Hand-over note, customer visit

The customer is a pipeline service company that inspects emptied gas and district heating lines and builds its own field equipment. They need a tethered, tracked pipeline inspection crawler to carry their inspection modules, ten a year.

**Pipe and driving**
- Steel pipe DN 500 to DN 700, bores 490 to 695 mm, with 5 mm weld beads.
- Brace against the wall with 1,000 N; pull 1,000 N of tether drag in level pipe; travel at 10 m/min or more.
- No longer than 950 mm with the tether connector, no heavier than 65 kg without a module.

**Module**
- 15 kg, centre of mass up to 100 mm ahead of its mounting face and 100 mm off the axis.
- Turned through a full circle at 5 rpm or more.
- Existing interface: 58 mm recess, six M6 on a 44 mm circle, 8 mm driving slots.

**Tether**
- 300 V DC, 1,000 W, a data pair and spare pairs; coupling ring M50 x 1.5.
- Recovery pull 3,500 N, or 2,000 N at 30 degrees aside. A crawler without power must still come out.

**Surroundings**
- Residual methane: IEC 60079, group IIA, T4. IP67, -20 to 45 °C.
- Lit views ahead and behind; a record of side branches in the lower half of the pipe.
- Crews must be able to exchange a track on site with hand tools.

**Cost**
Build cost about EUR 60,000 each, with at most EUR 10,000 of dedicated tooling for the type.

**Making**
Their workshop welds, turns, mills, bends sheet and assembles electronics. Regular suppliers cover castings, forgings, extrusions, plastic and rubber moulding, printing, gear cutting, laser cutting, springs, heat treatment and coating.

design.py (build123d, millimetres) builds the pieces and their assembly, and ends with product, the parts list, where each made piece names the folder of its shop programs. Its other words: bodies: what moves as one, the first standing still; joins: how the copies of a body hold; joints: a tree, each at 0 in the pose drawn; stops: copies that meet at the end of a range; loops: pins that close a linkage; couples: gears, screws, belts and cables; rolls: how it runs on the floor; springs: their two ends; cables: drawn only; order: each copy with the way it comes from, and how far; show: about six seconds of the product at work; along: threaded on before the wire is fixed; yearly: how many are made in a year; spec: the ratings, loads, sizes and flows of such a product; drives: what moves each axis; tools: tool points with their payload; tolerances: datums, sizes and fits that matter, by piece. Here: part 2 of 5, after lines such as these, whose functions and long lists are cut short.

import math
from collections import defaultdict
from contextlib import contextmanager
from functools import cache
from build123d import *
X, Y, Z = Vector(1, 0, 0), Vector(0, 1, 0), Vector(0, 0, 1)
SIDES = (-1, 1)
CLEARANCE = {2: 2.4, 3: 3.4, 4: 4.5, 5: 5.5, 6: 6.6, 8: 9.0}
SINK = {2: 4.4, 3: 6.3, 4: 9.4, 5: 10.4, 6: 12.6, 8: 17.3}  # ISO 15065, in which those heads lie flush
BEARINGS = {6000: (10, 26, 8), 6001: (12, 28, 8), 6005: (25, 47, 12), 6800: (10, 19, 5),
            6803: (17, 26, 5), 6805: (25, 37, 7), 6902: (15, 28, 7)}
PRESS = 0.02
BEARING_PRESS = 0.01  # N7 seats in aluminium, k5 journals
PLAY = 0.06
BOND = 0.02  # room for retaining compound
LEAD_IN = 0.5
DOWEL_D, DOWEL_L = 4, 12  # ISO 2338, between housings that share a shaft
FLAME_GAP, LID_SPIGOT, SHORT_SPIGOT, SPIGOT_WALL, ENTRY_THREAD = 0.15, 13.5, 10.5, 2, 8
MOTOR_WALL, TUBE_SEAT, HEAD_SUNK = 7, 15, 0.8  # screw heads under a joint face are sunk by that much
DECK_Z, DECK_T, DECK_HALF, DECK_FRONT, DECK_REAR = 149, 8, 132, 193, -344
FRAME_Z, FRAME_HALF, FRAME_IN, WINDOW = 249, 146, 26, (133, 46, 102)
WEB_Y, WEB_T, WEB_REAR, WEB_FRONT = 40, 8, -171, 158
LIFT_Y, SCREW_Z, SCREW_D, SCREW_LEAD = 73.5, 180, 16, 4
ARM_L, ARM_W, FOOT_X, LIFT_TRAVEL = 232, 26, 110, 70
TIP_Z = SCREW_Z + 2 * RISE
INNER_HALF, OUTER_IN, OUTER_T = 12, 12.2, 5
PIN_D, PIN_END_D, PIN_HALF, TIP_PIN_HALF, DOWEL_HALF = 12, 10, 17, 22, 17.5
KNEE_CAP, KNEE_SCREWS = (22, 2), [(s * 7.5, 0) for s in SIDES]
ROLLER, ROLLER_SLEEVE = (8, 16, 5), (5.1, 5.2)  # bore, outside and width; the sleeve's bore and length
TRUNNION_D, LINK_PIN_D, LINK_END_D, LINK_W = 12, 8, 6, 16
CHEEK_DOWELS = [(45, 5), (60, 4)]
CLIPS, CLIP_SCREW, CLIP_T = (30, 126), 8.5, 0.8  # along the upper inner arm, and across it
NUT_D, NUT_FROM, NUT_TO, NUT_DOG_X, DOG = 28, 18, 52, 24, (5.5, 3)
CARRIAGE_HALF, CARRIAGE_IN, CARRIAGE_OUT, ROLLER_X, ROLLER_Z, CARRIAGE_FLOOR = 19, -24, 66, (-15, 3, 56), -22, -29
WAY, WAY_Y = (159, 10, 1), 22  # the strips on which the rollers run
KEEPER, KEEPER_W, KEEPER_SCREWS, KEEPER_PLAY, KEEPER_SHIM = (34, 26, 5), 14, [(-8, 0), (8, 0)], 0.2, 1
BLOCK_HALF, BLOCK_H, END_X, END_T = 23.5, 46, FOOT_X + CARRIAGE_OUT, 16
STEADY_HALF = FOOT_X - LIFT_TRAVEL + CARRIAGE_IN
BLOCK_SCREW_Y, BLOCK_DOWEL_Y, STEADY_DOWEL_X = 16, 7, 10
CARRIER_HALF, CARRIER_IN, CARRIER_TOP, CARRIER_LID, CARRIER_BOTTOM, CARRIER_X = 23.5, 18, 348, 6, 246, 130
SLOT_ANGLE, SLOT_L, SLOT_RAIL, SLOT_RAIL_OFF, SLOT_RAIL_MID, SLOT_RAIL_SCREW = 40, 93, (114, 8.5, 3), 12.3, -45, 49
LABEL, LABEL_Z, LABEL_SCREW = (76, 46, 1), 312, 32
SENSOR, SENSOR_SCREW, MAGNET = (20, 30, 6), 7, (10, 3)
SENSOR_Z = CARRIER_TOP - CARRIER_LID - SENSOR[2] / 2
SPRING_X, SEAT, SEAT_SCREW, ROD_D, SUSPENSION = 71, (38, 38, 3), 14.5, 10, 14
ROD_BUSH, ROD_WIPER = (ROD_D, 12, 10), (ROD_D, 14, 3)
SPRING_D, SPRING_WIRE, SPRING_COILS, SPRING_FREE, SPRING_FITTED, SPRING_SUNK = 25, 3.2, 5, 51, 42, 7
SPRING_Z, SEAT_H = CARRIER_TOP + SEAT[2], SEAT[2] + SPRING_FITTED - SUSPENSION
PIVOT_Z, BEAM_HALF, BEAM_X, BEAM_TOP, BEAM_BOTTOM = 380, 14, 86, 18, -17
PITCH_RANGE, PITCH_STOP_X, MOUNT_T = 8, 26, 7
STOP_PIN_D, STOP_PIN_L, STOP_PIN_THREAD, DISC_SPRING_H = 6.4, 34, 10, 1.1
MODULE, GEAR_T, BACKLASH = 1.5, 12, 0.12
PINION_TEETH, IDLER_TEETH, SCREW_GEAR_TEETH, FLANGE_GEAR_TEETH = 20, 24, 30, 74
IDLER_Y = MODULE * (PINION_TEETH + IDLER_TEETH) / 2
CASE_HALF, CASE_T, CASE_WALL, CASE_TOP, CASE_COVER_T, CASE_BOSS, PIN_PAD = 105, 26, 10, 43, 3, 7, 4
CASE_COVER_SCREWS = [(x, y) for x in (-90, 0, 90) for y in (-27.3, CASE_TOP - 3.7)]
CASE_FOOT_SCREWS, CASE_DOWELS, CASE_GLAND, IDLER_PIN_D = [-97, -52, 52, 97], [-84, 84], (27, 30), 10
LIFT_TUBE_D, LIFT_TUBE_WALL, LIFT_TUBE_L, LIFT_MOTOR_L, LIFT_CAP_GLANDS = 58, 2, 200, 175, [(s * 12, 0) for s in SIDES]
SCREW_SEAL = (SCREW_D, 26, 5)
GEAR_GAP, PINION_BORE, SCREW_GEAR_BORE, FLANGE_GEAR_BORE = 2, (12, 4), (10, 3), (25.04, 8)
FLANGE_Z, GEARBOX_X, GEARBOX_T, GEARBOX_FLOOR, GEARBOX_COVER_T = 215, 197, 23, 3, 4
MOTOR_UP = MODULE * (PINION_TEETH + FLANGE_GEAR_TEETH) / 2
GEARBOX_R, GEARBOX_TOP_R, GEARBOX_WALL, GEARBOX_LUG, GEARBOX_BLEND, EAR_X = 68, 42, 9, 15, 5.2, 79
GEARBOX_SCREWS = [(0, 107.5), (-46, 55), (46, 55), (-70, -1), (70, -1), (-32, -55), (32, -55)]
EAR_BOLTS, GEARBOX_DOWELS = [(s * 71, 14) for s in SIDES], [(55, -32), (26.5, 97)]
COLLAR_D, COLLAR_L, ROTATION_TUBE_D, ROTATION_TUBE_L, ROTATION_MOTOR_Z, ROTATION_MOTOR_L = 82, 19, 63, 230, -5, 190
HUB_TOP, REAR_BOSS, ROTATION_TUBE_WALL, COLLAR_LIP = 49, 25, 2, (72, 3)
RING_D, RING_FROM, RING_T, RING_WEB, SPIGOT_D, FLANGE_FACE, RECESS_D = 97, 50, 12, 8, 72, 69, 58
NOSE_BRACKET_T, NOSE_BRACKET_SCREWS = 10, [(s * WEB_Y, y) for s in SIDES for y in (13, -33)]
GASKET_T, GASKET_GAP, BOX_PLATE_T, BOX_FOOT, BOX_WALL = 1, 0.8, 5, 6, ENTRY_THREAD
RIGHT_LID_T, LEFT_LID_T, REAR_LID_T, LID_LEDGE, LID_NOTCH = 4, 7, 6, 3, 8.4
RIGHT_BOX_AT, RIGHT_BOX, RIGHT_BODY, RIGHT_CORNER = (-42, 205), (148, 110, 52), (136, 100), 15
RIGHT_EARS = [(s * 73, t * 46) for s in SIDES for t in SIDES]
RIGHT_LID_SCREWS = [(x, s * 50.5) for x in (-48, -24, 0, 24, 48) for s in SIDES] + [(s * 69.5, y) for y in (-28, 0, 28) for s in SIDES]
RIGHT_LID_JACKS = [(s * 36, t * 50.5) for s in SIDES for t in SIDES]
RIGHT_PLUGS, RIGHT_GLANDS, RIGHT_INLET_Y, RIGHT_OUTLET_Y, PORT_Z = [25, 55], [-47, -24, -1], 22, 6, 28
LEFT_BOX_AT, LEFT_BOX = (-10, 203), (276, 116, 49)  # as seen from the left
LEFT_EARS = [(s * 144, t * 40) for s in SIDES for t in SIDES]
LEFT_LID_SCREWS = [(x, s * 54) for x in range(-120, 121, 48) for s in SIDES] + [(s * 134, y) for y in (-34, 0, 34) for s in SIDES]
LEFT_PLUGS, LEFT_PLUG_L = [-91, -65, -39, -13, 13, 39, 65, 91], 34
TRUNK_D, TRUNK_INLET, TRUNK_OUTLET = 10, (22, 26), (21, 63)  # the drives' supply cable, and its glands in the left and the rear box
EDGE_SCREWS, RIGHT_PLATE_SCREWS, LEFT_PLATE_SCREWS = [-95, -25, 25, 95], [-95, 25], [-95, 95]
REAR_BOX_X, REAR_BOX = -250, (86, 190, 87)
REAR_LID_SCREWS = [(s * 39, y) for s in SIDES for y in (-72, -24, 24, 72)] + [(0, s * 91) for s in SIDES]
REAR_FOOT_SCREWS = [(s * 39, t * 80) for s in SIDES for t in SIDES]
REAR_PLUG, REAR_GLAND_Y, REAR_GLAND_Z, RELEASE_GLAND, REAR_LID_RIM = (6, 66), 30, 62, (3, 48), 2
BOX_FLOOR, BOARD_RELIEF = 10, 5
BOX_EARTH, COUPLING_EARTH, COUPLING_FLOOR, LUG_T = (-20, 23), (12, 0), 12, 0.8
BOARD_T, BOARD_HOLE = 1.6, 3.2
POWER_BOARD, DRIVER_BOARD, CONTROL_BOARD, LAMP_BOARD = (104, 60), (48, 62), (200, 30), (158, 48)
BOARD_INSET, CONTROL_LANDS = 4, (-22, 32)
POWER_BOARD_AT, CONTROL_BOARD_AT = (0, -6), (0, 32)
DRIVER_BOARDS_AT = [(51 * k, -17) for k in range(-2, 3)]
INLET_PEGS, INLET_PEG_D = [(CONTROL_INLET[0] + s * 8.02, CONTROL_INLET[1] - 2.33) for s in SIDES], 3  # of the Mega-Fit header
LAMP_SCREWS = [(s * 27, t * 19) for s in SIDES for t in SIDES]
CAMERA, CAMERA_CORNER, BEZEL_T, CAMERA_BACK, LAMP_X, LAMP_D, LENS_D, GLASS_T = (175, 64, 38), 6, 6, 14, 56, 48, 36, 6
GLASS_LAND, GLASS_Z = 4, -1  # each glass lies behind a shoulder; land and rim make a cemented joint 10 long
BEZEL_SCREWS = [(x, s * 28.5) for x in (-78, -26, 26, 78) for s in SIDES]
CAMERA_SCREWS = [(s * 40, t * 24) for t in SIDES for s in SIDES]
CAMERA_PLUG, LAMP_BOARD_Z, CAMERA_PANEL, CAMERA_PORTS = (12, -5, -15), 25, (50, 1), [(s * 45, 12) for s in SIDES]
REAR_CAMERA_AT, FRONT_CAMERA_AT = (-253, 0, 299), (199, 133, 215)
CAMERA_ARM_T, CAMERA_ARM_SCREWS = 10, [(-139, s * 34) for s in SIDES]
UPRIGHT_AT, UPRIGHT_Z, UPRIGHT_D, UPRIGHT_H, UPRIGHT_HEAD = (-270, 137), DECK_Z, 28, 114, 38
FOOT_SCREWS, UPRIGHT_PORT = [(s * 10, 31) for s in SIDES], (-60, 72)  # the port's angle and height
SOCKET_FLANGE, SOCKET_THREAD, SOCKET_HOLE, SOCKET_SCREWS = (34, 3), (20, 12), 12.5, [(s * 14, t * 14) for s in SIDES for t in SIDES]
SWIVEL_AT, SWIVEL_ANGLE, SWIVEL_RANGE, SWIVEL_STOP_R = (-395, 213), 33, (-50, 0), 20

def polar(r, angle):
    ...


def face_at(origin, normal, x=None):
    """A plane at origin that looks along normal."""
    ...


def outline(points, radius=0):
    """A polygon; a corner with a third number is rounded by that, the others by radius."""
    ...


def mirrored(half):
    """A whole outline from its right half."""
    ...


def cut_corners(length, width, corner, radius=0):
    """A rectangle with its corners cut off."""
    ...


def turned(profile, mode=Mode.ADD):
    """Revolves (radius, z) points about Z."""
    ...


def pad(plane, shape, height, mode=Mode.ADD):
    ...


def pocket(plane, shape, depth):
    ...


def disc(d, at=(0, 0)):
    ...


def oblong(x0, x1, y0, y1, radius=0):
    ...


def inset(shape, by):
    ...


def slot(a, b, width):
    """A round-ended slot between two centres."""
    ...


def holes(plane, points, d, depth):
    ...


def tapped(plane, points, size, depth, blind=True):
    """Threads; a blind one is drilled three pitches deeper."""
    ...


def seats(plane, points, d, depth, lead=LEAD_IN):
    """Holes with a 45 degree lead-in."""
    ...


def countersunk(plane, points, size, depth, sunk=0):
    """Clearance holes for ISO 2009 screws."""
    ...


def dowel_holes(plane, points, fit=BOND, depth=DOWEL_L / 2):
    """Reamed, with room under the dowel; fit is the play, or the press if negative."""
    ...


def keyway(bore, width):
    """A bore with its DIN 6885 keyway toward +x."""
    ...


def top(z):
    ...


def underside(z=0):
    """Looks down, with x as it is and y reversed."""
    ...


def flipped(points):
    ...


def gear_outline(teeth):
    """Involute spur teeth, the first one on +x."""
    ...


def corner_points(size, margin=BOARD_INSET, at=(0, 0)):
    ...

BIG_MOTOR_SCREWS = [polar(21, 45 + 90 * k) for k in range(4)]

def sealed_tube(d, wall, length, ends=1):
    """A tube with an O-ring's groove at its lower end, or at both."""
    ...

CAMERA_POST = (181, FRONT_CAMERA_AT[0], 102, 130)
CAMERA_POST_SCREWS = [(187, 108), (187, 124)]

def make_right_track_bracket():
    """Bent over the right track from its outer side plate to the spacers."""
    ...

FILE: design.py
@cache
def make_left_track_bracket():
    with BuildPart() as bracket:
        add(mirror(make_right_track_bracket(), Plane.XZ, mode=Mode.PRIVATE))
    return bracket.part


# ---------------------------------------------------------------- lift

@cache
def make_screw_block():
    """Holds the front bearing of a ball screw; the origin is on the screw, in its rear face."""
    low, high = DECK_Z - SCREW_Z, DECK_Z + BLOCK_H - SCREW_Z
    with BuildPart() as block:
        extrude(Plane.XZ * outline([(0, low), (END_T, low), (END_T, high), (9, high), (0, low + 17)]), BLOCK_HALF, both=True)
        pad(face_at((END_T, 0, 0), X), oblong(-13, 13, -12, 12, 3), 1.5)
        holes(face_at((0, 0, 0), -X), [(0, 0)], BEARINGS[6800][1] + BOND, 14)
        holes(face_at((END_T + 1.5, 0, 0), X), [(0, 0)], 15, END_T)
        tapped(underside(low), [(END_T / 2, s * BLOCK_SCREW_Y) for s in SIDES], 5, 9)
        dowel_holes(underside(low), [(END_T / 2, s * BLOCK_DOWEL_Y) for s in SIDES])
    return block.part


@cache
def make_steady():
    """Bears the middle of a ball screw, and ends the travel of both carriages."""
    low, high = DECK_Z - SCREW_Z, DECK_Z + BLOCK_H - SCREW_Z
    with BuildPart() as steady:
        extrude(Plane.YZ * outline(mirrored([(BLOCK_HALF, low), (BLOCK_HALF, high - 4), (BLOCK_HALF - 4, high)])), STEADY_HALF, both=True)
        seats(face_at((STEADY_HALF, 0, 0), X), [(0, 0)], 22, 2 * STEADY_HALF)
        tapped(underside(low), [(0, s * BLOCK_SCREW_Y) for s in SIDES], 5, 9)
        dowel_holes(underside(low), [(s * STEADY_DOWEL_X, 0) for s in SIDES])
    return steady.part


@cache
def make_carriage():
    """Houses a ball nut and carries the foot of a scissor; the origin is where its trunnions cross the screw."""
    floor, shelf, crown, nose = CARRIAGE_FLOOR, -16, 23, ARM_W / 2
    with BuildPart() as carriage:
        pad(top(floor), oblong(CARRIAGE_IN, CARRIAGE_OUT, -CARRIAGE_HALF, CARRIAGE_HALF), shelf - floor)
        pad(Plane.YZ.offset(nose + 2), outline(mirrored([(CARRIAGE_HALF, shelf), (CARRIAGE_HALF, 7), (10, crown)])), NUT_TO - nose - 2)
        pad(top(shelf), oblong(-nose, nose + 2, 0.2 - INNER_HALF, INNER_HALF - 0.2), nose - shelf)
        for s in SIDES:
            pad(face_at((0, 0, 0), Y * s), disc(TRUNNION_D), OUTER_IN + OUTER_T + 0.3)
            for x in ROLLER_X:
                pad(face_at((x, s * CARRIAGE_HALF, ROLLER_Z), Y * s), disc(ROLLER[0] + 2), 0.5)
                tapped(face_at((x, s * (CARRIAGE_HALF + 0.5), ROLLER_Z), Y * s), [(0, 0)], 5, 10)
        holes(face_at((NUT_TO, 0, 0), X), [(0, 0)], NUT_D, NUT_TO - NUT_FROM)
        holes(face_at((NUT_TO, 0, 0), X), [(0, 0)], SCREW_D + 1, NUT_TO + nose)
        tapped(top(crown), [(NUT_DOG_X, 0)], 8, crown - 10, blind=False)
        holes(top(nose), [(7, 0)], 5.5, nose)  # for greasing the screw
        tapped(underside(floor), KEEPER_SCREWS, 6, 12)
    return carriage.part


KEEPER_H = SCREW_Z + CARRIAGE_FLOOR - DECK_Z + DECK_T + KEEPER_PLAY + KEEPER[2] - KEEPER_SHIM


@cache
def make_keeper():
    """Reaches through the deck's slot and under it: it holds a carriage down and in line, so that the ball nut takes thrust only.

    Shims on its top set its play to the deck as painted, with the way strips bonded on; z = 0 is its underside
    """
    length, width, t = KEEPER
    with BuildPart() as keeper:
        pad(Plane.XY, oblong(-length / 2, length / 2, -width / 2, width / 2, 4), t)
        pad(top(t), slot(((KEEPER_W - length) / 2, 0), ((length - KEEPER_W) / 2, 0), KEEPER_W), KEEPER_H - t)
        countersunk(underside(), KEEPER_SCREWS, 6, KEEPER_H)
    return keeper.part


@cache
def make_way_strip():
    """Hard strip, bonded to the deck, on which a carriage's rollers run."""
    length, width, t = WAY
    with BuildPart() as strip:
        pad(Plane.XY, oblong(-length / 2, length / 2, -width / 2, width / 2, 1), t)
    return strip.part


@cache
def make_lower_inner_arm():
    """Its foot is cut away to pass over the screw; two cheeks reach down to the carriage."""
    r = ARM_W / 2
    with BuildPart() as arm:
        with BuildSketch():
            add(outline([(36, -1), (72, -r), (ARM_L, -r), (ARM_L, r), (36, r)]))
            add(disc(ARM_W, (ARM_L, 0)))
        extrude(amount=INNER_HALF, both=True)
        seats(top(INNER_HALF), [(ARM_L / 2, 0), (ARM_L, 0)], PIN_D + 2, 2 * INNER_HALF)
        holes(top(INNER_HALF), CHEEK_DOWELS, LINK_PIN_D - PRESS, 2 * INNER_HALF)
        for plane in (top(INNER_HALF), underside(-INNER_HALF)):
            pocket(plane, slot((ARM_L / 2 + 24, 0), (ARM_L - 24, 0), 14), 6)
    return arm.part


@cache
def make_arm_cheek():
    r = ARM_W / 2
    with BuildPart() as cheek:
        with BuildSketch():
            add(outline([(0, -r), (48, -r, 10), (74, 4, 2), (70, r, 2), (0, r)]))
            Circle(r)
        extrude(amount=OUTER_T)
        holes(top(OUTER_T), [(0, 0)], TRUNNION_D + 2, OUTER_T)
        near, far = map(Vector, CHEEK_DOWELS)
        along = (far - near).normalized() * 0.5
        holes(top(OUTER_T), [near], LINK_PIN_D - PRESS, OUTER_T)
        pocket(top(OUTER_T), slot(far - along, far + along, LINK_PIN_D + BOND), OUTER_T)  # the second dowel only keeps it from turning
    return cheek.part


@cache
def make_upper_inner_arm():
    """The top track's cable lies in the groove along its back."""
    with BuildPart() as arm:
        extrude(slot((0, 0), (ARM_L, 0), ARM_W), INNER_HALF, both=True)
        seats(top(INNER_HALF), [(0, 0), (ARM_L / 2, 0)], PIN_D + 2, 2 * INNER_HALF)
        seats(top(INNER_HALF), [(ARM_L * 0.75, 0)], LINK_PIN_D, 2 * INNER_HALF)
        seats(top(INNER_HALF), [(ARM_L, 0)], PIN_D, 2 * INNER_HALF)
        for plane in (top(INNER_HALF), underside(-INNER_HALF)):
            pocket(plane, slot((44, 0), (ARM_L / 2 - 24, 0), 14), 5)
        back = face_at((0, ARM_W / 2, 0), Y)
        pocket(back, slot((-20, 0), (150, 0), 9), 4)
        tapped(back, [(x, s * CLIP_SCREW) for x in CLIPS for s in SIDES], 3, 6)
    return arm.part


@cache
def make_lower_outer_arm():
    with BuildPart() as arm:
        pad(Plane.XY, slot((0, 0), (ARM_L, 0), ARM_W), OUTER_T)
        holes(top(OUTER_T), [(0, 0)], TRUNNION_D + 2, OUTER_T)
        holes(top(OUTER_T), [(ARM_L / 2, 0), (ARM_L, 0)], PIN_END_D, OUTER_T)
        tapped(top(OUTER_T), [(pin + x, y) for pin in (ARM_L / 2, ARM_L) for x, y in KNEE_SCREWS], 2, OUTER_T, blind=False)
    return arm.part


@cache
def make_upper_outer_arm():
    with BuildPart() as arm:
        pad(Plane.XY, slot((0, 0), (ARM_L, 0), ARM_W), OUTER_T)
        holes(top(OUTER_T), [(0, 0), (ARM_L / 2, 0)], PIN_END_D, OUTER_T)
        holes(top(OUTER_T), [(ARM_L, 0)], PIN_D, OUTER_T)
        tapped(top(OUTER_T), KNEE_SCREWS, 2, OUTER_T, blind=False)
        holes(top(OUTER_T), [(ARM_L * 0.75, 0)], LINK_END_D, OUTER_T)
    return arm.part


@cache
def make_outer_link():
    """With the inner link it keeps the slide block over the middle of the scissor"""
    with BuildPart() as link:
        pad(Plane.XY, slot((0, 0), (ARM_L / 4, 0), LINK_W), OUTER_T)
        holes(top(OUTER_T), [(0, 0)], LINK_END_D, OUTER_T)
        holes(top(OUTER_T), [(ARM_L / 4, 0)], LINK_PIN_D - PRESS, OUTER_T)
    return link.part


@cache
def make_inner_link():
    with BuildPart() as link:
        extrude(slot((0, 0), (ARM_L / 4, 0), LINK_W), INNER_HALF, both=True)
        holes(top(INNER_HALF), [(0, 0)], LINK_PIN_D, 2 * INNER_HALF)
        holes(top(INNER_HALF), [(ARM_L / 4, 0)], LINK_PIN_D + PLAY, 2 * INNER_HALF)
    return link.part


SLIDE_BLOCK = (14, 18, CARRIER_HALF - OUTER_IN - OUTER_T - 0.1)


@cache
def make_slide_block():
    """Runs in the upright slot of the carrier's inner wall"""
    width, length, t = SLIDE_BLOCK
    with BuildPart() as block:
        pad(Plane.XY, oblong(PLAY / 2 - width / 2, width / 2 - PLAY / 2, -length / 2, length / 2, 3.5), t)
        holes(top(t), [(0, 0)], LINK_PIN_D + PLAY, t)
    return block.part


@cache
def make_guide_pin():
    r, end, under = (LINK_PIN_D + PRESS) / 2, -OUTER_IN - OUTER_T, CARRIER_HALF + 0.2
    with BuildPart() as pin:
        turned([(0, end), (r - 0.5, end), (r, end + 0.5), (r, under), (6.5, under), (6.5, under + 1.5), (6, under + 2), (0, under + 2)])
    return pin.part


def shouldered_pin(d, end_d, half, thread=0):
    """Its body turns in the inner arm, and its shoulders space the two outer plates, which slip onto its ends."""
    r, end = (d - PLAY) / 2, (end_d - 2 * BOND) / 2
    side = [(r, OUTER_IN - 0.3), (r - 0.3, OUTER_IN), (end, OUTER_IN), (end, half - 0.7), (end - 0.7, half), (0, half)]
    with BuildPart() as pin:
        turned([(a, -z) for a, z in reversed(side)] + side)
        for plane in (top(half), underside(-half)) if thread else ():
            tapped(plane, [(0, 0)], thread, 10)
    return pin.part


@cache
def make_scissor_pin():
    """At the knees and the lower crossing, two caps clamp the plates to its shoulders."""
    return shouldered_pin(PIN_D, PIN_END_D, PIN_HALF, 5)


@cache
def make_tip_pin():
    """Reaches through the carrier's slots, and holds a roller between the rails of each wall."""
    with BuildPart() as pin:
        extrude(disc(PIN_D - 2 * BOND), TIP_PIN_HALF, both=True)
        chamfer(pin.edges().filter_by(GeomType.CIRCLE), LEAD_IN)
        for plane in (top(TIP_PIN_HALF), underside(-TIP_PIN_HALF)):
            tapped(plane, [(0, 0)], 5, 10)
    return pin.part


@cache
def make_roller(stock=0):
    """Solid, hardened and ground; it turns on a greased bronze sleeve, which 1050 N, the most in a recovery, load with 26 MPa. stock is left for grinding."""
    bore, outside, width = ROLLER
    with BuildPart() as roller:
        pad(Plane.XY, disc(outside + 2 * stock), width)
        chamfer(roller.edges().filter_by(GeomType.CIRCLE), 0.3 + stock)
        holes(top(width), [(0, 0)], bore - 2 * stock, width)
    return roller.part


@cache
def make_roller_sleeve():
    """The roller's screw clamps it, and leaves the roller free"""
    bore, length = ROLLER_SLEEVE
    with BuildPart() as sleeve:
        pad(Plane.XY, disc(ROLLER[0] - PLAY) - disc(bore), length)
    return sleeve.part


@cache
def make_link_pin():
    return shouldered_pin(LINK_PIN_D, LINK_END_D, PIN_HALF)


@cache
def make_knee_cap():
    d, t = KNEE_CAP
    with BuildPart() as cap:
        pad(Plane.XY, disc(d), t)
        holes(top(t), [(0, 0)], CLEARANCE[5], t)
        countersunk(top(t), KNEE_SCREWS, 2, t)
    return cap.part


@cache
def make_arm_hub():
    r, bore = ARM_W / 2, PIN_D / 2
    with BuildPart() as hub:
        turned([(bore, -OUTER_IN), (r, -OUTER_IN), (r, OUTER_IN), (bore, OUTER_IN)])
    return hub.part


def on_slot(front, along, across=0):
    """A point (x, z) of the carrier's front or rear slot, from where the roller stands when folded."""
    (ax, az), (bx, bz) = polar(along, SLOT_ANGLE), polar(across, SLOT_ANGLE + 90)
    return (front * (FOOT_X + ax + bx), TIP_Z + az + bz)


SLOT_RAIL_SCREWS = [on_slot(f, SLOT_RAIL_MID + k * SLOT_RAIL_SCREW, s * SLOT_RAIL_OFF) for f in SIDES for s in SIDES for k in (-1, 0, 1)]
SEAT_SCREWS = [(s * SEAT_SCREW, t * SEAT_SCREW) for s in SIDES for t in SIDES]


@cache
def make_carrier():
    """A channel whose rails ride on the scissor's rollers; its own slots stand clear of them. -y is its outer wall."""
    edge = on_slot(1, 0, -16.5)
    slope = math.tan(math.radians(SLOT_ANGLE))
    half = [(edge[0] - (edge[1] - CARRIER_BOTTOM) / slope, CARRIER_BOTTOM), (CARRIER_X, edge[1] + (CARRIER_X - edge[0]) * slope),
            (CARRIER_X, CARRIER_TOP - 11), (CARRIER_X - 8, CARRIER_TOP)]
    outer, inner, lid = Plane.XZ.offset(CARRIER_HALF), face_at((0, CARRIER_HALF, 0), Y, -X), top(CARRIER_TOP)
    wall = CARRIER_HALF - CARRIER_IN
    with BuildPart() as carrier:
        extrude(Plane.XZ * outline(mirrored(half)), CARRIER_HALF, both=True)
        pocket(top(CARRIER_TOP - CARRIER_LID), oblong(-CARRIER_X, CARRIER_X, -CARRIER_IN, CARRIER_IN), CARRIER_TOP - CARRIER_BOTTOM)
        for f in SIDES:
            for plane in (outer, inner):
                pocket(plane, slot(on_slot(f, 0.5), on_slot(f, -SLOT_L), ROLLER[1] + 1), wall)
            pocket(lid, oblong(f * 9, f * 50, -15, 15, 4), CARRIER_LID)
            chamfer([edge for edge in carrier.edges().group_by(Axis.Z)[-1] if 8 < f * edge.center().X < 51 and abs(edge.center().Y) < 16], 1.5)  # a cable slides over this edge
            pocket(lid, oblong(f * 93, f * 115, -15, 15, 4), CARRIER_LID)
            holes(lid, [(f * SPRING_X, 0)], 16, CARRIER_LID)
            tapped(lid, [(f * SPRING_X + x, y) for x, y in SEAT_SCREWS], 3, CARRIER_LID, blind=False)
        pocket(inner, oblong(-SLIDE_BLOCK[0] / 2, SLIDE_BLOCK[0] / 2, 256, TIP_Z + 11, 3.2), wall)
        tapped(inner, SLOT_RAIL_SCREWS, 3, wall, blind=False)
        tapped(outer, SLOT_RAIL_SCREWS + [(s * LABEL_SCREW, LABEL_Z) for s in SIDES], 3, wall, blind=False)
        countersunk(outer, [(s * SENSOR_SCREW, SENSOR_Z) for s in SIDES], 3, wall)
        holes(outer, [(s * SENSOR_SCREW, 259) for s in SIDES], CLEARANCE[3], wall)
    return carrier.part


@cache
def make_slot_rail(stock=0):
    """A tip roller runs on its edge; stock is left on both long edges for grinding."""
    length, width, t = SLOT_RAIL
    with BuildPart() as rail:
        pad(Plane.XY, oblong(-length / 2, length / 2, -width / 2 - stock, width / 2 + stock, 0.5), t)
        countersunk(top(t), [(k * SLOT_RAIL_SCREW, 0) for k in (-1, 0, 1)], 3, t)
    return rail.part


@cache
def make_rating_plate():
    with BuildPart() as plate:
        pad(Plane.XY, oblong(-LABEL[0] / 2, LABEL[0] / 2, -LABEL[1] / 2, LABEL[1] / 2, 1), LABEL[2])
        holes(top(LABEL[2]), [(s * LABEL_SCREW, 0) for s in SIDES], CLEARANCE[3], LABEL[2])
    return plate.part


@cache
def make_spring_seat():
    """Guides the rod in two bushes under a wiper; its boss ends the beam's travel."""
    with BuildPart() as seat:
        pad(Plane.XY, oblong(-SEAT[0] / 2, SEAT[0] / 2, -SEAT[1] / 2, SEAT[1] / 2, 4), SEAT[2])
        pad(top(SEAT[2]), disc(17.5), SEAT_H - SEAT[2])
        seats(underside(), [(0, 0)], ROD_BUSH[1], SEAT_H, 0.3)
        holes(top(SEAT_H), [(0, 0)], ROD_WIPER[1], ROD_WIPER[2] + 0.5)
        holes(top(SEAT[2]), SEAT_SCREWS, CLEARANCE[3], SEAT[2])
    return seat.part


@cache
def make_guide_rod():
    r, high = (ROD_D - PLAY) / 2, SEAT[2] + SPRING_FITTED
    with BuildPart() as rod:
        turned([(0, -3), (7.5, -3), (7.5, 0), (r, 0), (r, high - 0.5), (r - 0.5, high), (0, high)])
        tapped(top(high), [(0, 0)], 6, 13)
    return rod.part


@cache
def make_spring():
    with BuildPart() as spring:
        pad(Plane.XY, disc(SPRING_D) - disc(SPRING_D - 2 * SPRING_WIRE), SPRING_FITTED)
    return spring.part


@cache
def make_beam():
    """Stands on two springs and carries one pivot of the top track; -y is its outer face."""
    outer, seat = Plane.XZ.offset(BEAM_HALF), SPRING_Z + SPRING_FITTED - PIVOT_Z
    half = [(13, BEAM_BOTTOM), (21, -8, 6), (BEAM_X, seat - SPRING_SUNK), (BEAM_X, BEAM_TOP - 2), (BEAM_X - 2, BEAM_TOP)]
    with BuildPart() as beam:
        extrude(Plane.XZ * outline(mirrored(half)), BEAM_HALF, both=True)
        chamfer([edge for edge in beam.edges() if abs(edge.center().Y) > 1 and edge.center().Z > seat - SPRING_SUNK], 1)
        holes(outer, [(0, 0)], 25, 4)
        seats(outer.offset(-4), [(0, 0)], 16, 2 * BEAM_HALF)
        tapped(outer, [(-PITCH_STOP_X, 0)], 8, STOP_PIN_THREAD + 2)
        holes(outer, [(-PITCH_STOP_X, 0)], STOP_PIN_D + 0.1, 2 * BEAM_HALF)
        holes(top(seat), [(s * SPRING_X, 0) for s in SIDES], SPRING_D + 0.6, SPRING_SUNK + 12)
        countersunk(top(BEAM_TOP), [(s * SPRING_X, 0) for s in SIDES], 6, BEAM_TOP)
        holes(underside(BEAM_BOTTOM), [(0, 0)], MAGNET[0] + 0.2, MAGNET[1] + 1)  # the force sensor's magnet is potted in here
    return beam.part


PIVOT_L, PIVOT_THREAD = 2 * BEAM_HALF - 4 + DISC_SPRING_H, 16


@cache
def make_pivot_pin():
    """A slotted shoulder screw; z = 0 is its shoulder, with the thread below."""
    r = (14 - PLAY) / 2
    with BuildPart() as pin:
        turned([(0, -PIVOT_THREAD), (4, -PIVOT_THREAD), (5, 1 - PIVOT_THREAD), (5, -3), (3.9, -3), (3.9, 0), (r - 0.4, 0), (r, 0.4),
                (r, PIVOT_L), (12, PIVOT_L), (12, PIVOT_L + 3.5), (11.5, PIVOT_L + 4), (0, PIVOT_L + 4)])
        pocket(top(PIVOT_L + 4), oblong(-13, 13, -1.25, 1.25), 2)
    return pin.part


@cache
def make_stop_pin():
    """Screwed through a beam, it ends the top track's rocking; z = 0 is under its slotted head."""
    r, head, high = STOP_PIN_D / 2, 4.5, 2.5
    with BuildPart() as pin:
        turned([(0, -STOP_PIN_L), (r - 0.5, -STOP_PIN_L), (r, 0.5 - STOP_PIN_L), (r, -STOP_PIN_THREAD), (4, 0.8 - STOP_PIN_THREAD), (4, -2), (r, -2), (r, 0),
                (head, 0), (head, high - 0.8), (head - 0.8, high), (0, high)])
        pocket(top(high), oblong(-head - 1, head + 1, -0.9, 0.9), 1.2)
    return pin.part


@cache
def make_lift_gear_case():
    """Holds the lift's gearmotor with its tube, and the rear bearings and seals of both screws; z runs rearward from its front face"""
    low = DECK_Z - SCREW_Z
    screws, pins = ([(s * y, 0) for s in SIDES] for y in (LIFT_Y, IDLER_Y))
    with BuildPart() as case:
        pad(Plane.XY, oblong(-CASE_HALF, CASE_HALF, low, CASE_TOP, 2), CASE_T)
        pocket(top(CASE_T), oblong(6 - CASE_HALF, CASE_HALF - 6, low + 6.4, CASE_TOP - 6.4, 10), CASE_T - CASE_WALL)
        with BuildSketch():  # pads close the holes of the idlers' pins
            add([disc(2 * -low), oblong(-IDLER_Y - 8, IDLER_Y + 8, -8, 8, 6)])
            fillet(vertices().filter_by(lambda v: abs(v.Y) > 1 and abs(v.X) < -low), 4.2)
        extrude(amount=-PIN_PAD)
        pad(underside(), disc(2 * -low), PIN_PAD + TUBE_SEAT)
        for at in screws:
            pad(underside(), disc(SCREW_SEAL[1] + 5, at), CASE_BOSS)
        seats(underside(-PIN_PAD - TUBE_SEAT), [(0, 0)], LIFT_TUBE_D + PLAY, TUBE_SEAT, 0.3)
        holes(underside(-PIN_PAD), [(0, 0)], LIFT_TUBE_D - 2 * LIFT_TUBE_WALL - 1, PIN_PAD)
        seats(underside(-CASE_BOSS), screws, BEARINGS[6000][1] + BOND, CASE_BOSS + BEARINGS[6000][2])
        holes(top(CASE_WALL), screws, 21, CASE_WALL)
        holes(top(CASE_WALL), [(0, 0)], 32, CASE_WALL)
        countersunk(top(CASE_WALL), BIG_MOTOR_SCREWS, 4, CASE_WALL)
        holes(top(CASE_WALL), pins, IDLER_PIN_D - PRESS, CASE_WALL + 0.5)
        tapped(underside(), flipped([CASE_GLAND]), 12, CASE_WALL, blind=False)
        pocket(top(CASE_WALL), oblong(CASE_GLAND[0] - 7, CASE_HALF - 16, CASE_GLAND[1] - 6.5, CASE_GLAND[1] + 6.5, 5.2), 4)  # the motor's lead is potted in here
        tapped(top(CASE_T), CASE_COVER_SCREWS, 3, 7)
        tapped(face_at((0, low, CASE_WALL / 2), -Y), [(y, 0) for y in CASE_FOOT_SCREWS], 5, 9)
        dowel_holes(face_at((0, low, CASE_WALL / 2), -Y), [(y, 0) for y in CASE_DOWELS])
        tapped(face_at((CASE_HALF, 14, CASE_WALL + 7), X), [(0, 0)], 12, 8, blind=False)
    return case.part


@cache
def make_lift_gear_cover():
    with BuildPart() as cover:
        pad(Plane.XY, oblong(-CASE_HALF, CASE_HALF, DECK_Z - SCREW_Z, CASE_TOP, 2), CASE_COVER_T)
        countersunk(top(CASE_COVER_T), CASE_COVER_SCREWS, 3, CASE_COVER_T)
    return cover.part


@cache
def make_lift_tube():
    """Keeps the lift's gearmotor dry"""
    return sealed_tube(LIFT_TUBE_D, LIFT_TUBE_WALL, LIFT_TUBE_L)


def tube_cap(d, wall, glands):
    r, plug = d / 2, d / 2 - wall - PLAY
    with BuildPart() as cap:
        turned([(0, -6), (plug - SPIGOT_WALL, -6), (plug - SPIGOT_WALL, -SHORT_SPIGOT), (plug - LEAD_IN, -SHORT_SPIGOT), (plug, LEAD_IN - SHORT_SPIGOT), (plug, 0), (r, 0), (r, 3), (r - 1, 4), (0, 4)])
        tapped(top(4), glands, 12, 10, blind=False)
    return cap.part


@cache
def make_lift_tube_cap():
    """One gland takes the motor's cable, the other the lead of the brake's release coil"""
    return tube_cap(LIFT_TUBE_D, LIFT_TUBE_WALL, LIFT_CAP_GLANDS)


def spur_gear(teeth, bore):
    with BuildPart() as gear:
        pad(Plane.XY, gear_outline(teeth), GEAR_T)
        pocket(top(GEAR_T), bore, GEAR_T)
    return gear.part


@cache
def make_pinion():
    return spur_gear(PINION_TEETH, keyway(*PINION_BORE))


@cache
def make_idler_gear():
    return spur_gear(IDLER_TEETH, disc(IDLER_PIN_D + 2))


@cache
def make_screw_gear():
    return spur_gear(SCREW_GEAR_TEETH, keyway(*SCREW_GEAR_BORE))


# ---------------------------------------------------------------- rotation unit: z runs forward from the gearbox's rear face, y is up

def pear(wall=0):
    """The outline round both gears."""
    big, small = GEARBOX_R - wall, GEARBOX_TOP_R - wall
    lean = math.degrees(math.asin((big - small) / MOTOR_UP))
    low, high = polar(big, lean), polar(small, lean)
    high = (high[0], high[1] + MOTOR_UP)
    return Face(Wire([Edge.make_three_point_arc((-low[0], low[1]), (0, -big), low), Edge.make_line(low, high),
                      Edge.make_three_point_arc(high, (0, MOTOR_UP + small), (-high[0], high[1])),
                      Edge.make_line((-high[0], high[1]), (-low[0], low[1]))]))


def gearbox_outline():
    """Each ear has one lobe for its bolt and one for a cover screw; the top screw has a lug too."""
    (x, y), lug = GEARBOX_SCREWS[4], GEARBOX_LUG / 2
    with BuildSketch(mode=Mode.PRIVATE) as shape:
        add(pear())
        add([slot(*EAR_BOLTS, 2 * (EAR_X - EAR_BOLTS[1][0])), oblong(-x - lug, x + lug, y - lug, y + lug, lug - 1), disc(GEARBOX_LUG, GEARBOX_SCREWS[0])])
    return inset(inset(shape.sketch.face(), -GEARBOX_BLEND), GEARBOX_BLEND)


@cache
def make_gearbox_case():
    motor, wall = (0, MOTOR_UP), top(GEARBOX_FLOOR)
    with BuildPart() as case:
        pad(Plane.XY, gearbox_outline(), GEARBOX_T)
        with BuildSketch():
            add([disc(COLLAR_D, motor), disc(62)])
            fillet(vertices().filter_by(lambda v: 20 < v.Y < 40), 4.2)
        extrude(amount=-COLLAR_L)
        pad(top(-COLLAR_L), disc(52), COLLAR_L - REAR_BOSS)
        pad(top(-COLLAR_L), disc(COLLAR_LIP[0], motor), -COLLAR_LIP[1])
        pocket(top(GEARBOX_T), pear(GEARBOX_WALL), GEARBOX_T - GEARBOX_FLOOR)
        seats(underside(-COLLAR_L - COLLAR_LIP[1]), flipped([motor]), ROTATION_TUBE_D + PLAY, COLLAR_L + COLLAR_LIP[1] + ROTATION_MOTOR_Z)
        holes(wall, [motor], 32, 10)
        countersunk(wall, [(x, y + MOTOR_UP) for x, y in BIG_MOTOR_SCREWS], 4, 10)
        holes(wall, [(0, 0)], 35, REAR_BOSS + GEARBOX_FLOOR)
        seats(wall, [(0, 0)], BEARINGS[6805][1] + BOND, GEARBOX_FLOOR + BEARINGS[6805][2])
        seats(underside(-REAR_BOSS), [(0, 0)], 42, 14)
        tapped(top(GEARBOX_T), GEARBOX_SCREWS, 4, 9)
        dowel_holes(top(GEARBOX_T), GEARBOX_DOWELS, -PRESS, DOWEL_L - GEARBOX_COVER_T)
        holes(top(GEARBOX_T), EAR_BOLTS, CLEARANCE[6], GEARBOX_T)
    return case.part


@cache
def make_gearbox_cover():
    face, motor = GEARBOX_T + GEARBOX_COVER_T, (0, MOTOR_UP)
    hub_r, rib_top, rib_t = 32, HUB_TOP - 2, 4
    rib_end = hub_r + 4 + rib_top - face
    with BuildPart() as cover:
        with BuildSketch(top(face)):
            add([disc(2 * hub_r), *[Rot(0, 0, angle) * oblong(0, rib_end - 1, -rib_t / 2, rib_t / 2) for angle in (30, 150, 210, 270, 330)]])
            fillet(vertices().filter_by(lambda v: math.hypot(v.X, v.Y) < hub_r + 1 and abs(v.Y) > 1), 3.2)
        extrude(amount=rib_top - face)
        turned([(hub_r + 4, rib_top), (rib_end, face), (rib_end, rib_top)], Mode.SUBTRACT)
        pad(top(GEARBOX_T), gearbox_outline(), GEARBOX_COVER_T)
        pad(top(face), disc(2 * hub_r), HUB_TOP - face)
        with BuildSketch(top(face)):
            add([disc(2 * hub_r), disc(50, motor), oblong(-rib_t / 2, rib_t / 2, 0, MOTOR_UP)])
            fillet(vertices().filter_by(lambda v: abs(v.X) < rib_t), 3.2)
        extrude(amount=12)
        pad(top(face + 12), disc(26, motor), 5)
        holes(underside(GEARBOX_T), flipped([motor]), 40, 11)
        seats(underside(GEARBOX_T), [(0, 0)], BEARINGS[6005][1] - BEARING_PRESS, 43 - GEARBOX_T)
        seats(top(HUB_TOP), [(0, 0)], 40, HUB_TOP)
        holes(top(face), GEARBOX_SCREWS, CLEARANCE[4], GEARBOX_COVER_T)
        seats(underside(GEARBOX_T), flipped(GEARBOX_DOWELS), DOWEL_D + BOND, GEARBOX_COVER_T, 0.3)
        holes(top(face), EAR_BOLTS, CLEARANCE[6], GEARBOX_COVER_T)
    return cover.part


FLANGE_GEAR_Z, FRONT_BEARING_Z, SHAFT_THREAD, SHAFT_END = GEARBOX_FLOOR + GEAR_GAP, 31, -8.7, -15
FLANGE_KEY_Z, FLANGE_KEY_L = (FLANGE_GEAR_Z + FRONT_BEARING_Z) / 2, 22


@cache
def make_flange_gear():
    """Keyed, and clamped by the shaft nut with its hub against the front bearing"""
    face, step = FLANGE_GEAR_Z + GEAR_T, 1
    with BuildPart() as gear:
        pad(top(FLANGE_GEAR_Z), gear_outline(FLANGE_GEAR_TEETH), GEAR_T)
        pad(top(face), disc(40), FRONT_BEARING_Z - step - face)
        pad(top(FRONT_BEARING_Z - step), disc(31), step)
        holes(top(face), [polar(35, 30 + 60 * k) for k in range(6)], 20, GEAR_T)
        pocket(top(FRONT_BEARING_Z), keyway(*FLANGE_GEAR_BORE), FRONT_BEARING_Z - FLANGE_GEAR_Z)
    return gear.part


@cache
def make_short_sleeve():
    """Parts the flange gear from the rear bearing"""
    with BuildPart() as sleeve:
        pad(Plane.XY, disc(28.6) - disc(25.1), FLANGE_GEAR_Z)
    return sleeve.part


@cache
def make_flange_shaft():
    """Hollow for the module's leads; the module centres in the recess on six screws, and is driven by the slots in the rim."""
    r, rim, floor = (BEARINGS[6005][0] + BEARING_PRESS) / 2, SPIGOT_D / 2, FLANGE_FACE - 9
    with BuildPart() as shaft:
        turned([(7, SHAFT_END), (9, SHAFT_END), (10, SHAFT_END + 1), (10, SHAFT_THREAD), (8.9, SHAFT_THREAD), (8.9, -6.4), (12, -6.4), (r, -5.9), (r, 43), (15, 43), (15, RING_FROM),
                (rim, RING_FROM), (rim, FLANGE_FACE - 1), (rim - 1, FLANGE_FACE), (RECESS_D / 2 + 1, FLANGE_FACE), (RECESS_D / 2, FLANGE_FACE - 1),
                (RECESS_D / 2, floor), (7, floor)])
        pocket(face_at((13.5, 0, FLANGE_KEY_Z), X, Z), slot(*[(s * (FLANGE_KEY_L - FLANGE_GEAR_BORE[1]) / 2, 0) for s in SIDES], FLANGE_GEAR_BORE[1]), 5)
        pocket(top(FLANGE_FACE), oblong(-rim - 1, rim + 1, -4, 4), 4)
        tapped(top(floor), [polar(22, 30 + 60 * k) for k in range(6)], 6, floor - RING_FROM, blind=False)
    return shaft.part


@cache
def make_flange_ring():
    r, bore = RING_D / 2, (SPIGOT_D + PLAY) / 2
    with BuildPart() as ring:
        turned([(bore, 0), (r - 0.5, 0), (r, 0.5), (r, RING_T - 0.5), (r - 0.5, RING_T), (r - 5, RING_T), (r - 5, RING_WEB), (bore, RING_WEB)])
        for k in range(4):
            pocket(top(RING_T), Rot(0, 0, 35 + 90 * k) * slot((r - 0.5, 0), (r + 3, 0), 3.2), RING_T)
        for s in SIDES:
            tapped(face_at((s * r, 0, RING_WEB / 2), X * s), [(0, 0)], 4, r - bore + 0.5, blind=False)
    return ring.part


@cache
def make_rotation_tube():
    return sealed_tube(ROTATION_TUBE_D, ROTATION_TUBE_WALL, ROTATION_TUBE_L)


@cache
def make_tube_cap():
    """Closes the rotation tube and takes its cable gland"""
    return tube_cap(ROTATION_TUBE_D, ROTATION_TUBE_WALL, [(0, 0)])


@cache
def make_nose_bracket():
    """Bolted to the webs' front edges; its two arms carry the gearbox by the ears."""
    reach = GEARBOX_X - WEB_FRONT
    half = [(48, -43, 3), (48, -20, 9), (EAR_X, 5, 5), (EAR_X, 22, 5)]
    with BuildPart() as bracket:
        pad(Plane.XY, outline(mirrored(half)), NOSE_BRACKET_T)
        pocket(top(NOSE_BRACKET_T), slot((0, 0), (0, 30), 50), NOSE_BRACKET_T)
        for s in SIDES:
            pad(top(NOSE_BRACKET_T), oblong(s * 62, s * EAR_X, 6, 22, 5), reach - NOSE_BRACKET_T)
        tapped(top(reach), EAR_BOLTS, 6, 15)
        holes(top(NOSE_BRACKET_T), NOSE_BRACKET_SCREWS, CLEARANCE[5], NOSE_BRACKET_T)
    return bracket.part


# ---------------------------------------------------------------- boxes: z stands out from the back, y is up

def board_screws(size, lands=(), at=(0, 0)):
    """At the corners; a long board has more along its upper edge."""
    return corner_points(size, at=at) + [(at[0] + x, at[1] + size[1] / 2 - BOARD_INSET) for x in lands]


def board_seat(size, at, lands=()):
    """A relief in a box's floor that leaves lands, to which a board is screwed"""
    floor, a, b, land = face_at((*at, BOX_FLOOR), Z), size[0] / 2, size[1] / 2, 7.5
    edges = [land - a, *[x + s * land / 2 for x in lands for s in SIDES], a - land]
    for x0, x1 in zip(edges[::2], edges[1::2]):
        pocket(floor, oblong(x0, x1, -b, b, 5.2), BOARD_RELIEF)
    pocket(floor, oblong(-a, a, land - b, b - land, 5.2), BOARD_RELIEF)
    if lands:
        pocket(floor, oblong(land - a, a - land, -b, 0, 5.2), BOARD_RELIEF)
    tapped(top(BOX_FLOOR), board_screws(size, lands, at), 3, 5.5)


def spigot(room, length, boss=0):
    """The rim under a lid that reaches into its box as the flame path; inside it the lid is thicker by boss"""
    low = GASKET_GAP + length
    with BuildPart() as rim:
        pad(Plane.XY, inset(room, FLAME_GAP / 2), -low)
        chamfer(rim.edges().group_by(Axis.Z)[0], LEAD_IN)
        pocket(underside(-low), inset(room, SPIGOT_WALL), low - boss)
    return rim.part


def notched_lid(shape, room, t, screws):
    """A thick lid, whose cap screws stand in notches of its edge."""
    ends = room.bounding_box().max.X
    with BuildPart() as lid:
        pad(Plane.XY, shape, t)
        add(spigot(room, LID_SPIGOT))
        for x, y in screws:
            out = (x + math.copysign(10, x), y) if abs(x) > ends else (x, y + math.copysign(10, y))
            pocket(top(t), slot((x, y), out, LID_NOTCH), t - LID_LEDGE)
        holes(top(LID_LEDGE), screws, CLEARANCE[4], LID_LEDGE)
    return lid.part


def gasket(shape, room, screws, size=3):
    with BuildPart() as sheet:
        pad(Plane.XY, shape - room, GASKET_T)
        holes(top(GASKET_T), screws, size + 0.1, GASKET_T)
    return sheet.part


def plate_screws(at, along):
    return [(x - at[0], z + DECK_T / 2 - at[1]) for x in along for z in (DECK_Z - DECK_T, FRAME_Z)]


def box_plate(at, ears, along):
    """Hangs a side box on the edges of deck and upper frame; the origin is the box's."""
    low, high = DECK_Z - DECK_T - at[1], FRAME_Z + DECK_T - at[1]
    reach = ears[-1][0] + 5
    with BuildPart() as plate:
        pad(Plane.XY, oblong(-reach, reach, low - 2, high + 2, 5), BOX_PLATE_T)
        pocket(top(BOX_PLATE_T), oblong(16 - reach, reach - 16, low + 18, high - 18, 10), BOX_PLATE_T)
        countersunk(top(BOX_PLATE_T), plate_screws(at, along), 4, BOX_PLATE_T)
        tapped(top(BOX_PLATE_T), ears, 4, BOX_PLATE_T, blind=False)
    return plate.part


def right_shape():
    return cut_corners(*RIGHT_BOX[:2], RIGHT_CORNER, 2)


def right_room():
    return cut_corners(RIGHT_BODY[0] - 2 * BOX_WALL, RIGHT_BODY[1] - 2 * BOX_WALL, 8, 6.5)


@cache
def make_right_box():
    high, rim, foot = RIGHT_BOX[2], 9, BOX_FOOT
    a, b = RIGHT_BODY[0] / 2, RIGHT_BODY[1] / 2
    with BuildPart() as box:
        pad(Plane.XY, cut_corners(2 * RIGHT_EARS[-1][0] + 10, 2 * b + 4, 3), foot)
        pad(top(foot), oblong(-a, a, -b, b), high - rim - foot)
        pad(top(high - rim), right_shape(), rim)
        pocket(top(high), right_room(), high - BOX_FLOOR)
        board_seat(POWER_BOARD, POWER_BOARD_AT)
        tapped(top(high), RIGHT_LID_SCREWS, 3, 6)
        holes(top(foot), RIGHT_EARS, CLEARANCE[4], foot)
        tapped(face_at((0, b, PORT_Z), Y), [(x, 0) for x in RIGHT_PLUGS], 12, 12, blind=False)
        tapped(face_at((0, b, PORT_Z), Y), [(x, 0) for x in RIGHT_GLANDS], 12, 12, blind=False)
        tapped(face_at((a, RIGHT_OUTLET_Y, PORT_Z), X), [(0, 0)], 12, 9, blind=False)
        tapped(face_at((-a, RIGHT_INLET_Y, PORT_Z), -X), [(0, 0)], 12, 9, blind=False)
    return box.part


@cache
def make_right_lid():
    with BuildPart() as lid:
        pad(Plane.XY, right_shape(), RIGHT_LID_T)
        add(spigot(right_room(), LID_SPIGOT, 2))
        countersunk(top(RIGHT_LID_T), RIGHT_LID_SCREWS, 3, RIGHT_LID_T)
        tapped(top(RIGHT_LID_T), RIGHT_LID_JACKS, 3, RIGHT_LID_T, blind=False)  # for jacking the spigot out
    return lid.part


@cache
def make_right_gasket():
    return gasket(right_shape(), right_room(), RIGHT_LID_SCREWS)


@cache
def make_right_box_plate():
    return box_plate(RIGHT_BOX_AT, RIGHT_EARS, RIGHT_PLATE_SCREWS)


def left_shape():
    return cut_corners(*LEFT_BOX[:2], 5, 2)


def left_room():
    return oblong(BOX_WALL - LEFT_BOX[0] / 2, LEFT_BOX[0] / 2 - BOX_WALL, BOX_WALL - LEFT_BOX[1] / 2, LEFT_BOX[1] / 2 - BOX_WALL, 6.5)


LEFT_TRUNK_PORT = face_at((LEFT_BOX[0] / 2, *TRUNK_INLET), X)


@cache
def make_left_box():
    high, foot, reach = LEFT_BOX[2], BOX_FOOT, LEFT_EARS[-1][0] + 5
    with BuildPart() as box:
        pad(Plane.XY, left_shape(), high)
        pad(Plane.XY, oblong(-reach, reach, -LEFT_BOX[1] / 2, LEFT_BOX[1] / 2, 3), foot)
        pocket(top(high), left_room(), high - BOX_FLOOR)
        board_seat(CONTROL_BOARD, CONTROL_BOARD_AT, CONTROL_LANDS)
        for at in DRIVER_BOARDS_AT:
            board_seat(DRIVER_BOARD, at)
        tapped(top(high), LEFT_LID_SCREWS, 4, 10)
        holes(top(foot), LEFT_EARS, CLEARANCE[4], foot)
        tapped(face_at((0, LEFT_BOX[1] / 2, PORT_Z), Y), [(x, 0) for x in LEFT_PLUGS], 12, 9, blind=False)
        tapped(LEFT_TRUNK_PORT, [(0, 0)], 16, 9, blind=False)
    return box.part


@cache
def make_left_lid():
    return notched_lid(left_shape(), left_room(), LEFT_LID_T, LEFT_LID_SCREWS)


@cache
def make_left_gasket():
    return gasket(left_shape(), left_room(), LEFT_LID_SCREWS, 4)


@cache
def make_left_box_plate():
    return box_plate(LEFT_BOX_AT, LEFT_EARS, LEFT_PLATE_SCREWS)


def rear_shape():
    return cut_corners(*REAR_BOX[:2], 10, 3)


def rear_room():
    return oblong(BOX_WALL - REAR_BOX[0] / 2, REAR_BOX[0] / 2 - BOX_WALL, BOX_WALL - REAR_BOX[1] / 2, REAR_BOX[1] / 2 - BOX_WALL, 10.5)


REAR_FLOOR, REAR_SOCKET = 12, face_at((REAR_PLUG[0], -REAR_BOX[1] / 2, REAR_PLUG[1]), -Y)
RELEASE_PORT, REAR_TRUNK_PORT = (face_at((x, REAR_BOX[1] / 2, z), Y) for x, z in (RELEASE_GLAND, TRUNK_OUTLET))
CONVERTER, CONVERTER_Y, MODEM, MODEM_Y = (58, 96, 26), -30, (50, 48, 30), 52


@cache
def make_rear_box():
    """Stands on the deck, with z up; the converter and the modem are screwed to its floor."""
    high = REAR_BOX[2]
    with BuildPart() as box:
        pad(Plane.XY, rear_shape(), high)
        pocket(top(high), rear_room(), high - REAR_FLOOR)
        tapped(top(high), REAR_LID_SCREWS, 4, 10)
        tapped(underside(), REAR_FOOT_SCREWS, 4, 9)
        tapped(top(REAR_FLOOR), corner_points(CONVERTER, 6, (0, CONVERTER_Y)) + corner_points(MODEM, 6, (0, MODEM_Y)), 3, 7.5)
        tapped(top(REAR_FLOOR), [BOX_EARTH], 4, 8.5)
        holes(REAR_SOCKET, [(0, 0)], SOCKET_HOLE, 9)
        tapped(REAR_SOCKET, SOCKET_SCREWS, 2, 4)
        tapped(RELEASE_PORT, [(0, 0)], 12, 9, blind=False)
        tapped(REAR_TRUNK_PORT, [(0, 0)], 16, 9, blind=False)
        tapped(face_at((-REAR_BOX[0] / 2, 0, REAR_GLAND_Z), -X), [(s * REAR_GLAND_Y, 0) for s in SIDES], 12, 9, blind=False)
    return box.part


@cache
def make_rear_lid():
    return notched_lid(inset(rear_shape(), -REAR_LID_RIM), rear_room(), REAR_LID_T, REAR_LID_SCREWS)


@cache
def make_rear_gasket():
    return gasket(rear_shape(), rear_room(), REAR_LID_SCREWS, 4)


def board(size, screws):
    with BuildPart() as plate:
        pad(Plane.XY, oblong(-size[0] / 2, size[0] / 2, -size[1] / 2, size[1] / 2), BOARD_T)
        holes(top(BOARD_T), screws, BOARD_HOLE, BOARD_T)
    return plate.part


@cache
def make_power_board():
    return board(POWER_BOARD, corner_points(POWER_BOARD))


@cache
def make_driver_board():
    return board(DRIVER_BOARD, corner_points(DRIVER_BOARD))


@cache
def make_control_board():
    with BuildPart() as plate:
        add(board(CONTROL_BOARD, board_screws(CONTROL_BOARD, CONTROL_LANDS)))
        holes(top(BOARD_T), INLET_PEGS, INLET_PEG_D, BOARD_T)
    return plate.part


LAMP_CORNER, LENS_HOLE = 8, 20


@cache
def make_lamp_board():
    with BuildPart() as plate:
        pad(Plane.XY, cut_corners(*LAMP_BOARD, LAMP_CORNER), BOARD_T)
        holes(top(BOARD_T), LAMP_SCREWS, BOARD_HOLE, BOARD_T)
        holes(top(BOARD_T), [(0, 0)], LENS_HOLE, BOARD_T)
    return plate.part


# ---------------------------------------------------------------- cameras, corner sensors, tether coupling

WINDOWS = [((-LAMP_X, 0), LAMP_D), ((0, 0), LENS_D), ((LAMP_X, 0), LAMP_D)]


def glass_size(window):
    return window - 2 * BEZEL_T + 2 * GLASS_LAND


def camera_room():
    return oblong(7 - CAMERA[0] / 2, CAMERA[0] / 2 - 7, 7 - CAMERA[1] / 2, CAMERA[1] / 2 - 7, 8.2)


@cache
def make_camera_gasket():
    return gasket(cut_corners(*CAMERA[:2], CAMERA_CORNER), camera_room(), BEZEL_SCREWS)


@cache
def make_camera_housing():
    """z runs from its back toward the lens; the plug stands on a block on the back."""
    length, width, deep = CAMERA
    back, bevel = underside(), 9
    with BuildPart() as housing:
        pad(Plane.XY, cut_corners(length, width, CAMERA_CORNER), deep)
        for s in SIDES:
            extrude(Plane.XZ * outline([(s * length / 2, bevel), (s * length / 2, 0), (s * (length / 2 - bevel), 0)]), width, both=True, mode=Mode.SUBTRACT)
            pocket(back, oblong(s * CAMERA_PANEL[0], s * length, -width, width), CAMERA_PANEL[1])
        pad(back, oblong(-20, CAMERA_PLUG[0], -CAMERA_PLUG[1] - 14, -CAMERA_PLUG[1] + 14, 2), -2 * CAMERA_PLUG[2])
        pad(back, oblong(-34, 34, -22, -16, 2), 2)
        pocket(top(deep), camera_room(), deep - LAMP_BOARD_Z)
        for x0, x1, y in ((-22.5, 22.5, 25), (31.5, 80.5, 25), (-80.5, -31.5, 25), (-45, 45, 14.5)):
            pocket(top(LAMP_BOARD_Z), oblong(x0, x1, -y, y, 8.2), LAMP_BOARD_Z - CAMERA_BACK)
        tapped(top(LAMP_BOARD_Z), LAMP_SCREWS, 3, 6.5)
        tapped(top(CAMERA_BACK), [(s * 14, 8) for s in SIDES], 3, 6.5)
        tapped(top(deep), BEZEL_SCREWS, 3, 7)
        tapped(back, flipped(CAMERA_SCREWS), 5, 9.5)
        seats(back, flipped(CAMERA_PORTS), 3, CAMERA_BACK, (SINK[3] - 3) / 2)  # tapped ports for the leak test
        holes(top(CAMERA_BACK), [(-4, CAMERA_PLUG[1] - 4)], 7, CAMERA_BACK - CAMERA_PLUG[2] + 3)
        tapped(face_at(CAMERA_PLUG, X), [(0, 0)], 12, 14)
    return housing.part


@cache
def make_camera_bezel():
    with BuildPart() as bezel:
        pad(Plane.XY, cut_corners(*CAMERA[:2], CAMERA_CORNER), BEZEL_T)
        add(spigot(camera_room(), SHORT_SPIGOT, GLASS_T - GLASS_Z))
        for at, d in WINDOWS:
            seats(top(BEZEL_T), [at], d - 2 * BEZEL_T, BEZEL_T - GLASS_Z, BEZEL_T)
            holes(underside(GLASS_Z - GLASS_T), [at], glass_size(d) + 0.2, GLASS_T)
        countersunk(top(BEZEL_T), BEZEL_SCREWS, 3, BEZEL_T)
    return bezel.part


@cache
def make_camera_arm():
    """Reaches back from the upper frames to the rear camera."""
    x, low = REAR_CAMERA_AT[0], FRAME_Z + DECK_T
    screw_z = REAR_CAMERA_AT[2] + CAMERA_SCREWS[0][1] - low
    half = [(-131, 44), (-225, 47), (x, 47)]
    with BuildPart() as arm:
        pad(Plane.XY, outline(half + flipped(half)[::-1]), CAMERA_ARM_T)
        pocket(top(CAMERA_ARM_T), oblong(-214, -152, -32, 32, 8), CAMERA_ARM_T)
        for s in SIDES:
            pad(top(CAMERA_ARM_T), oblong(x, x + 8, s * 33, s * 47), screw_z + 5 - CAMERA_ARM_T)
        holes(top(CAMERA_ARM_T), CAMERA_ARM_SCREWS, CLEARANCE[6], CAMERA_ARM_T)
        holes(face_at((x + 8, 0, screw_z), X), [(y, 0) for y, _ in CAMERA_SCREWS[:2]], CLEARANCE[5], 8)
    return arm.part


@cache
def make_camera_post():
    """Stands on the deck's left front corner and carries the front camera."""
    x0, x1, y0, y1 = CAMERA_POST
    screws = [(FRONT_CAMERA_AT[1] + y, FRONT_CAMERA_AT[2] - DECK_Z + x) for x, y in CAMERA_SCREWS[:2]]
    with BuildPart() as post:
        pad(Plane.YZ.offset(x0), outline([(y0, 0), (y1, 0), (y1, 14), (y0 + 14, 30, 6), (y0 + 14, 114, 3), (y0, 114, 3)]), x1 - x0)
        pocket(Plane.YZ.offset(x1), oblong(y0 - 5, y1, screws[0][1] + 5, screws[1][1] - 5), 2.5)  # clears the rib on the camera's back
        holes(Plane.YZ.offset(x1), screws, CLEARANCE[5], x1 - x0)
        tapped(underside(), flipped(CAMERA_POST_SCREWS), 5, 9)
    return post.part


def upright_port():
    """Where a set screw closes the upright's port for the leak test."""
    angle, high = UPRIGHT_PORT
    return face_at((*polar(UPRIGHT_D / 2, angle), high), (*polar(1, angle), 0), Z)


@cache
def make_upright():
    """Houses a range sensor that looks down for side branches"""
    r, head = UPRIGHT_D / 2, UPRIGHT_HEAD / 2
    with BuildPart() as upright:
        turned([(9, 0), (r - 0.5, 0), (r, 0.5), (r, UPRIGHT_H - 34), (head + 4, UPRIGHT_H - 12), (head + 4, UPRIGHT_H), (0, UPRIGHT_H), (0, 62), (9, 62)])
        pocket(top(UPRIGHT_H), disc(60) - oblong(-head, head, -head, head), 34)
        holes(top(UPRIGHT_H), [(0, 0)], 8.5, UPRIGHT_H)
        holes(top(UPRIGHT_H), [(0, 0)], SOCKET_HOLE, 12)
        tapped(top(UPRIGHT_H), SOCKET_SCREWS, 2, 4)
        tapped(upright_port(), [(0, 0)], 4, r - 3.5, blind=False)
    return upright.part


@cache
def make_upright_foot():
    high = 18
    with BuildPart() as foot:
        pad(Plane.XY, disc(40), high)
        with BuildSketch():
            add([oblong(-16, 16, 0, FOOT_SCREWS[0][1] + 6, 3), disc(40)])
            fillet(vertices().filter_by(lambda v: abs(v.Y - 12) < 0.01), 5.2)
        extrude(amount=5)
        seats(top(high), [(0, 0)], UPRIGHT_D + PLAY, high - 3)
        holes(top(high), [(0, 0)], 20, high)
        holes(top(5), FOOT_SCREWS, CLEARANCE[4], 5)
    return foot.part


def swivel_stop(turn):
    """Where the yokes' stop pin stands in the tow post, from the swivel, with the coupling turned up by so much."""
    return polar(SWIVEL_STOP_R, 180 - SWIVEL_ANGLE - turn)
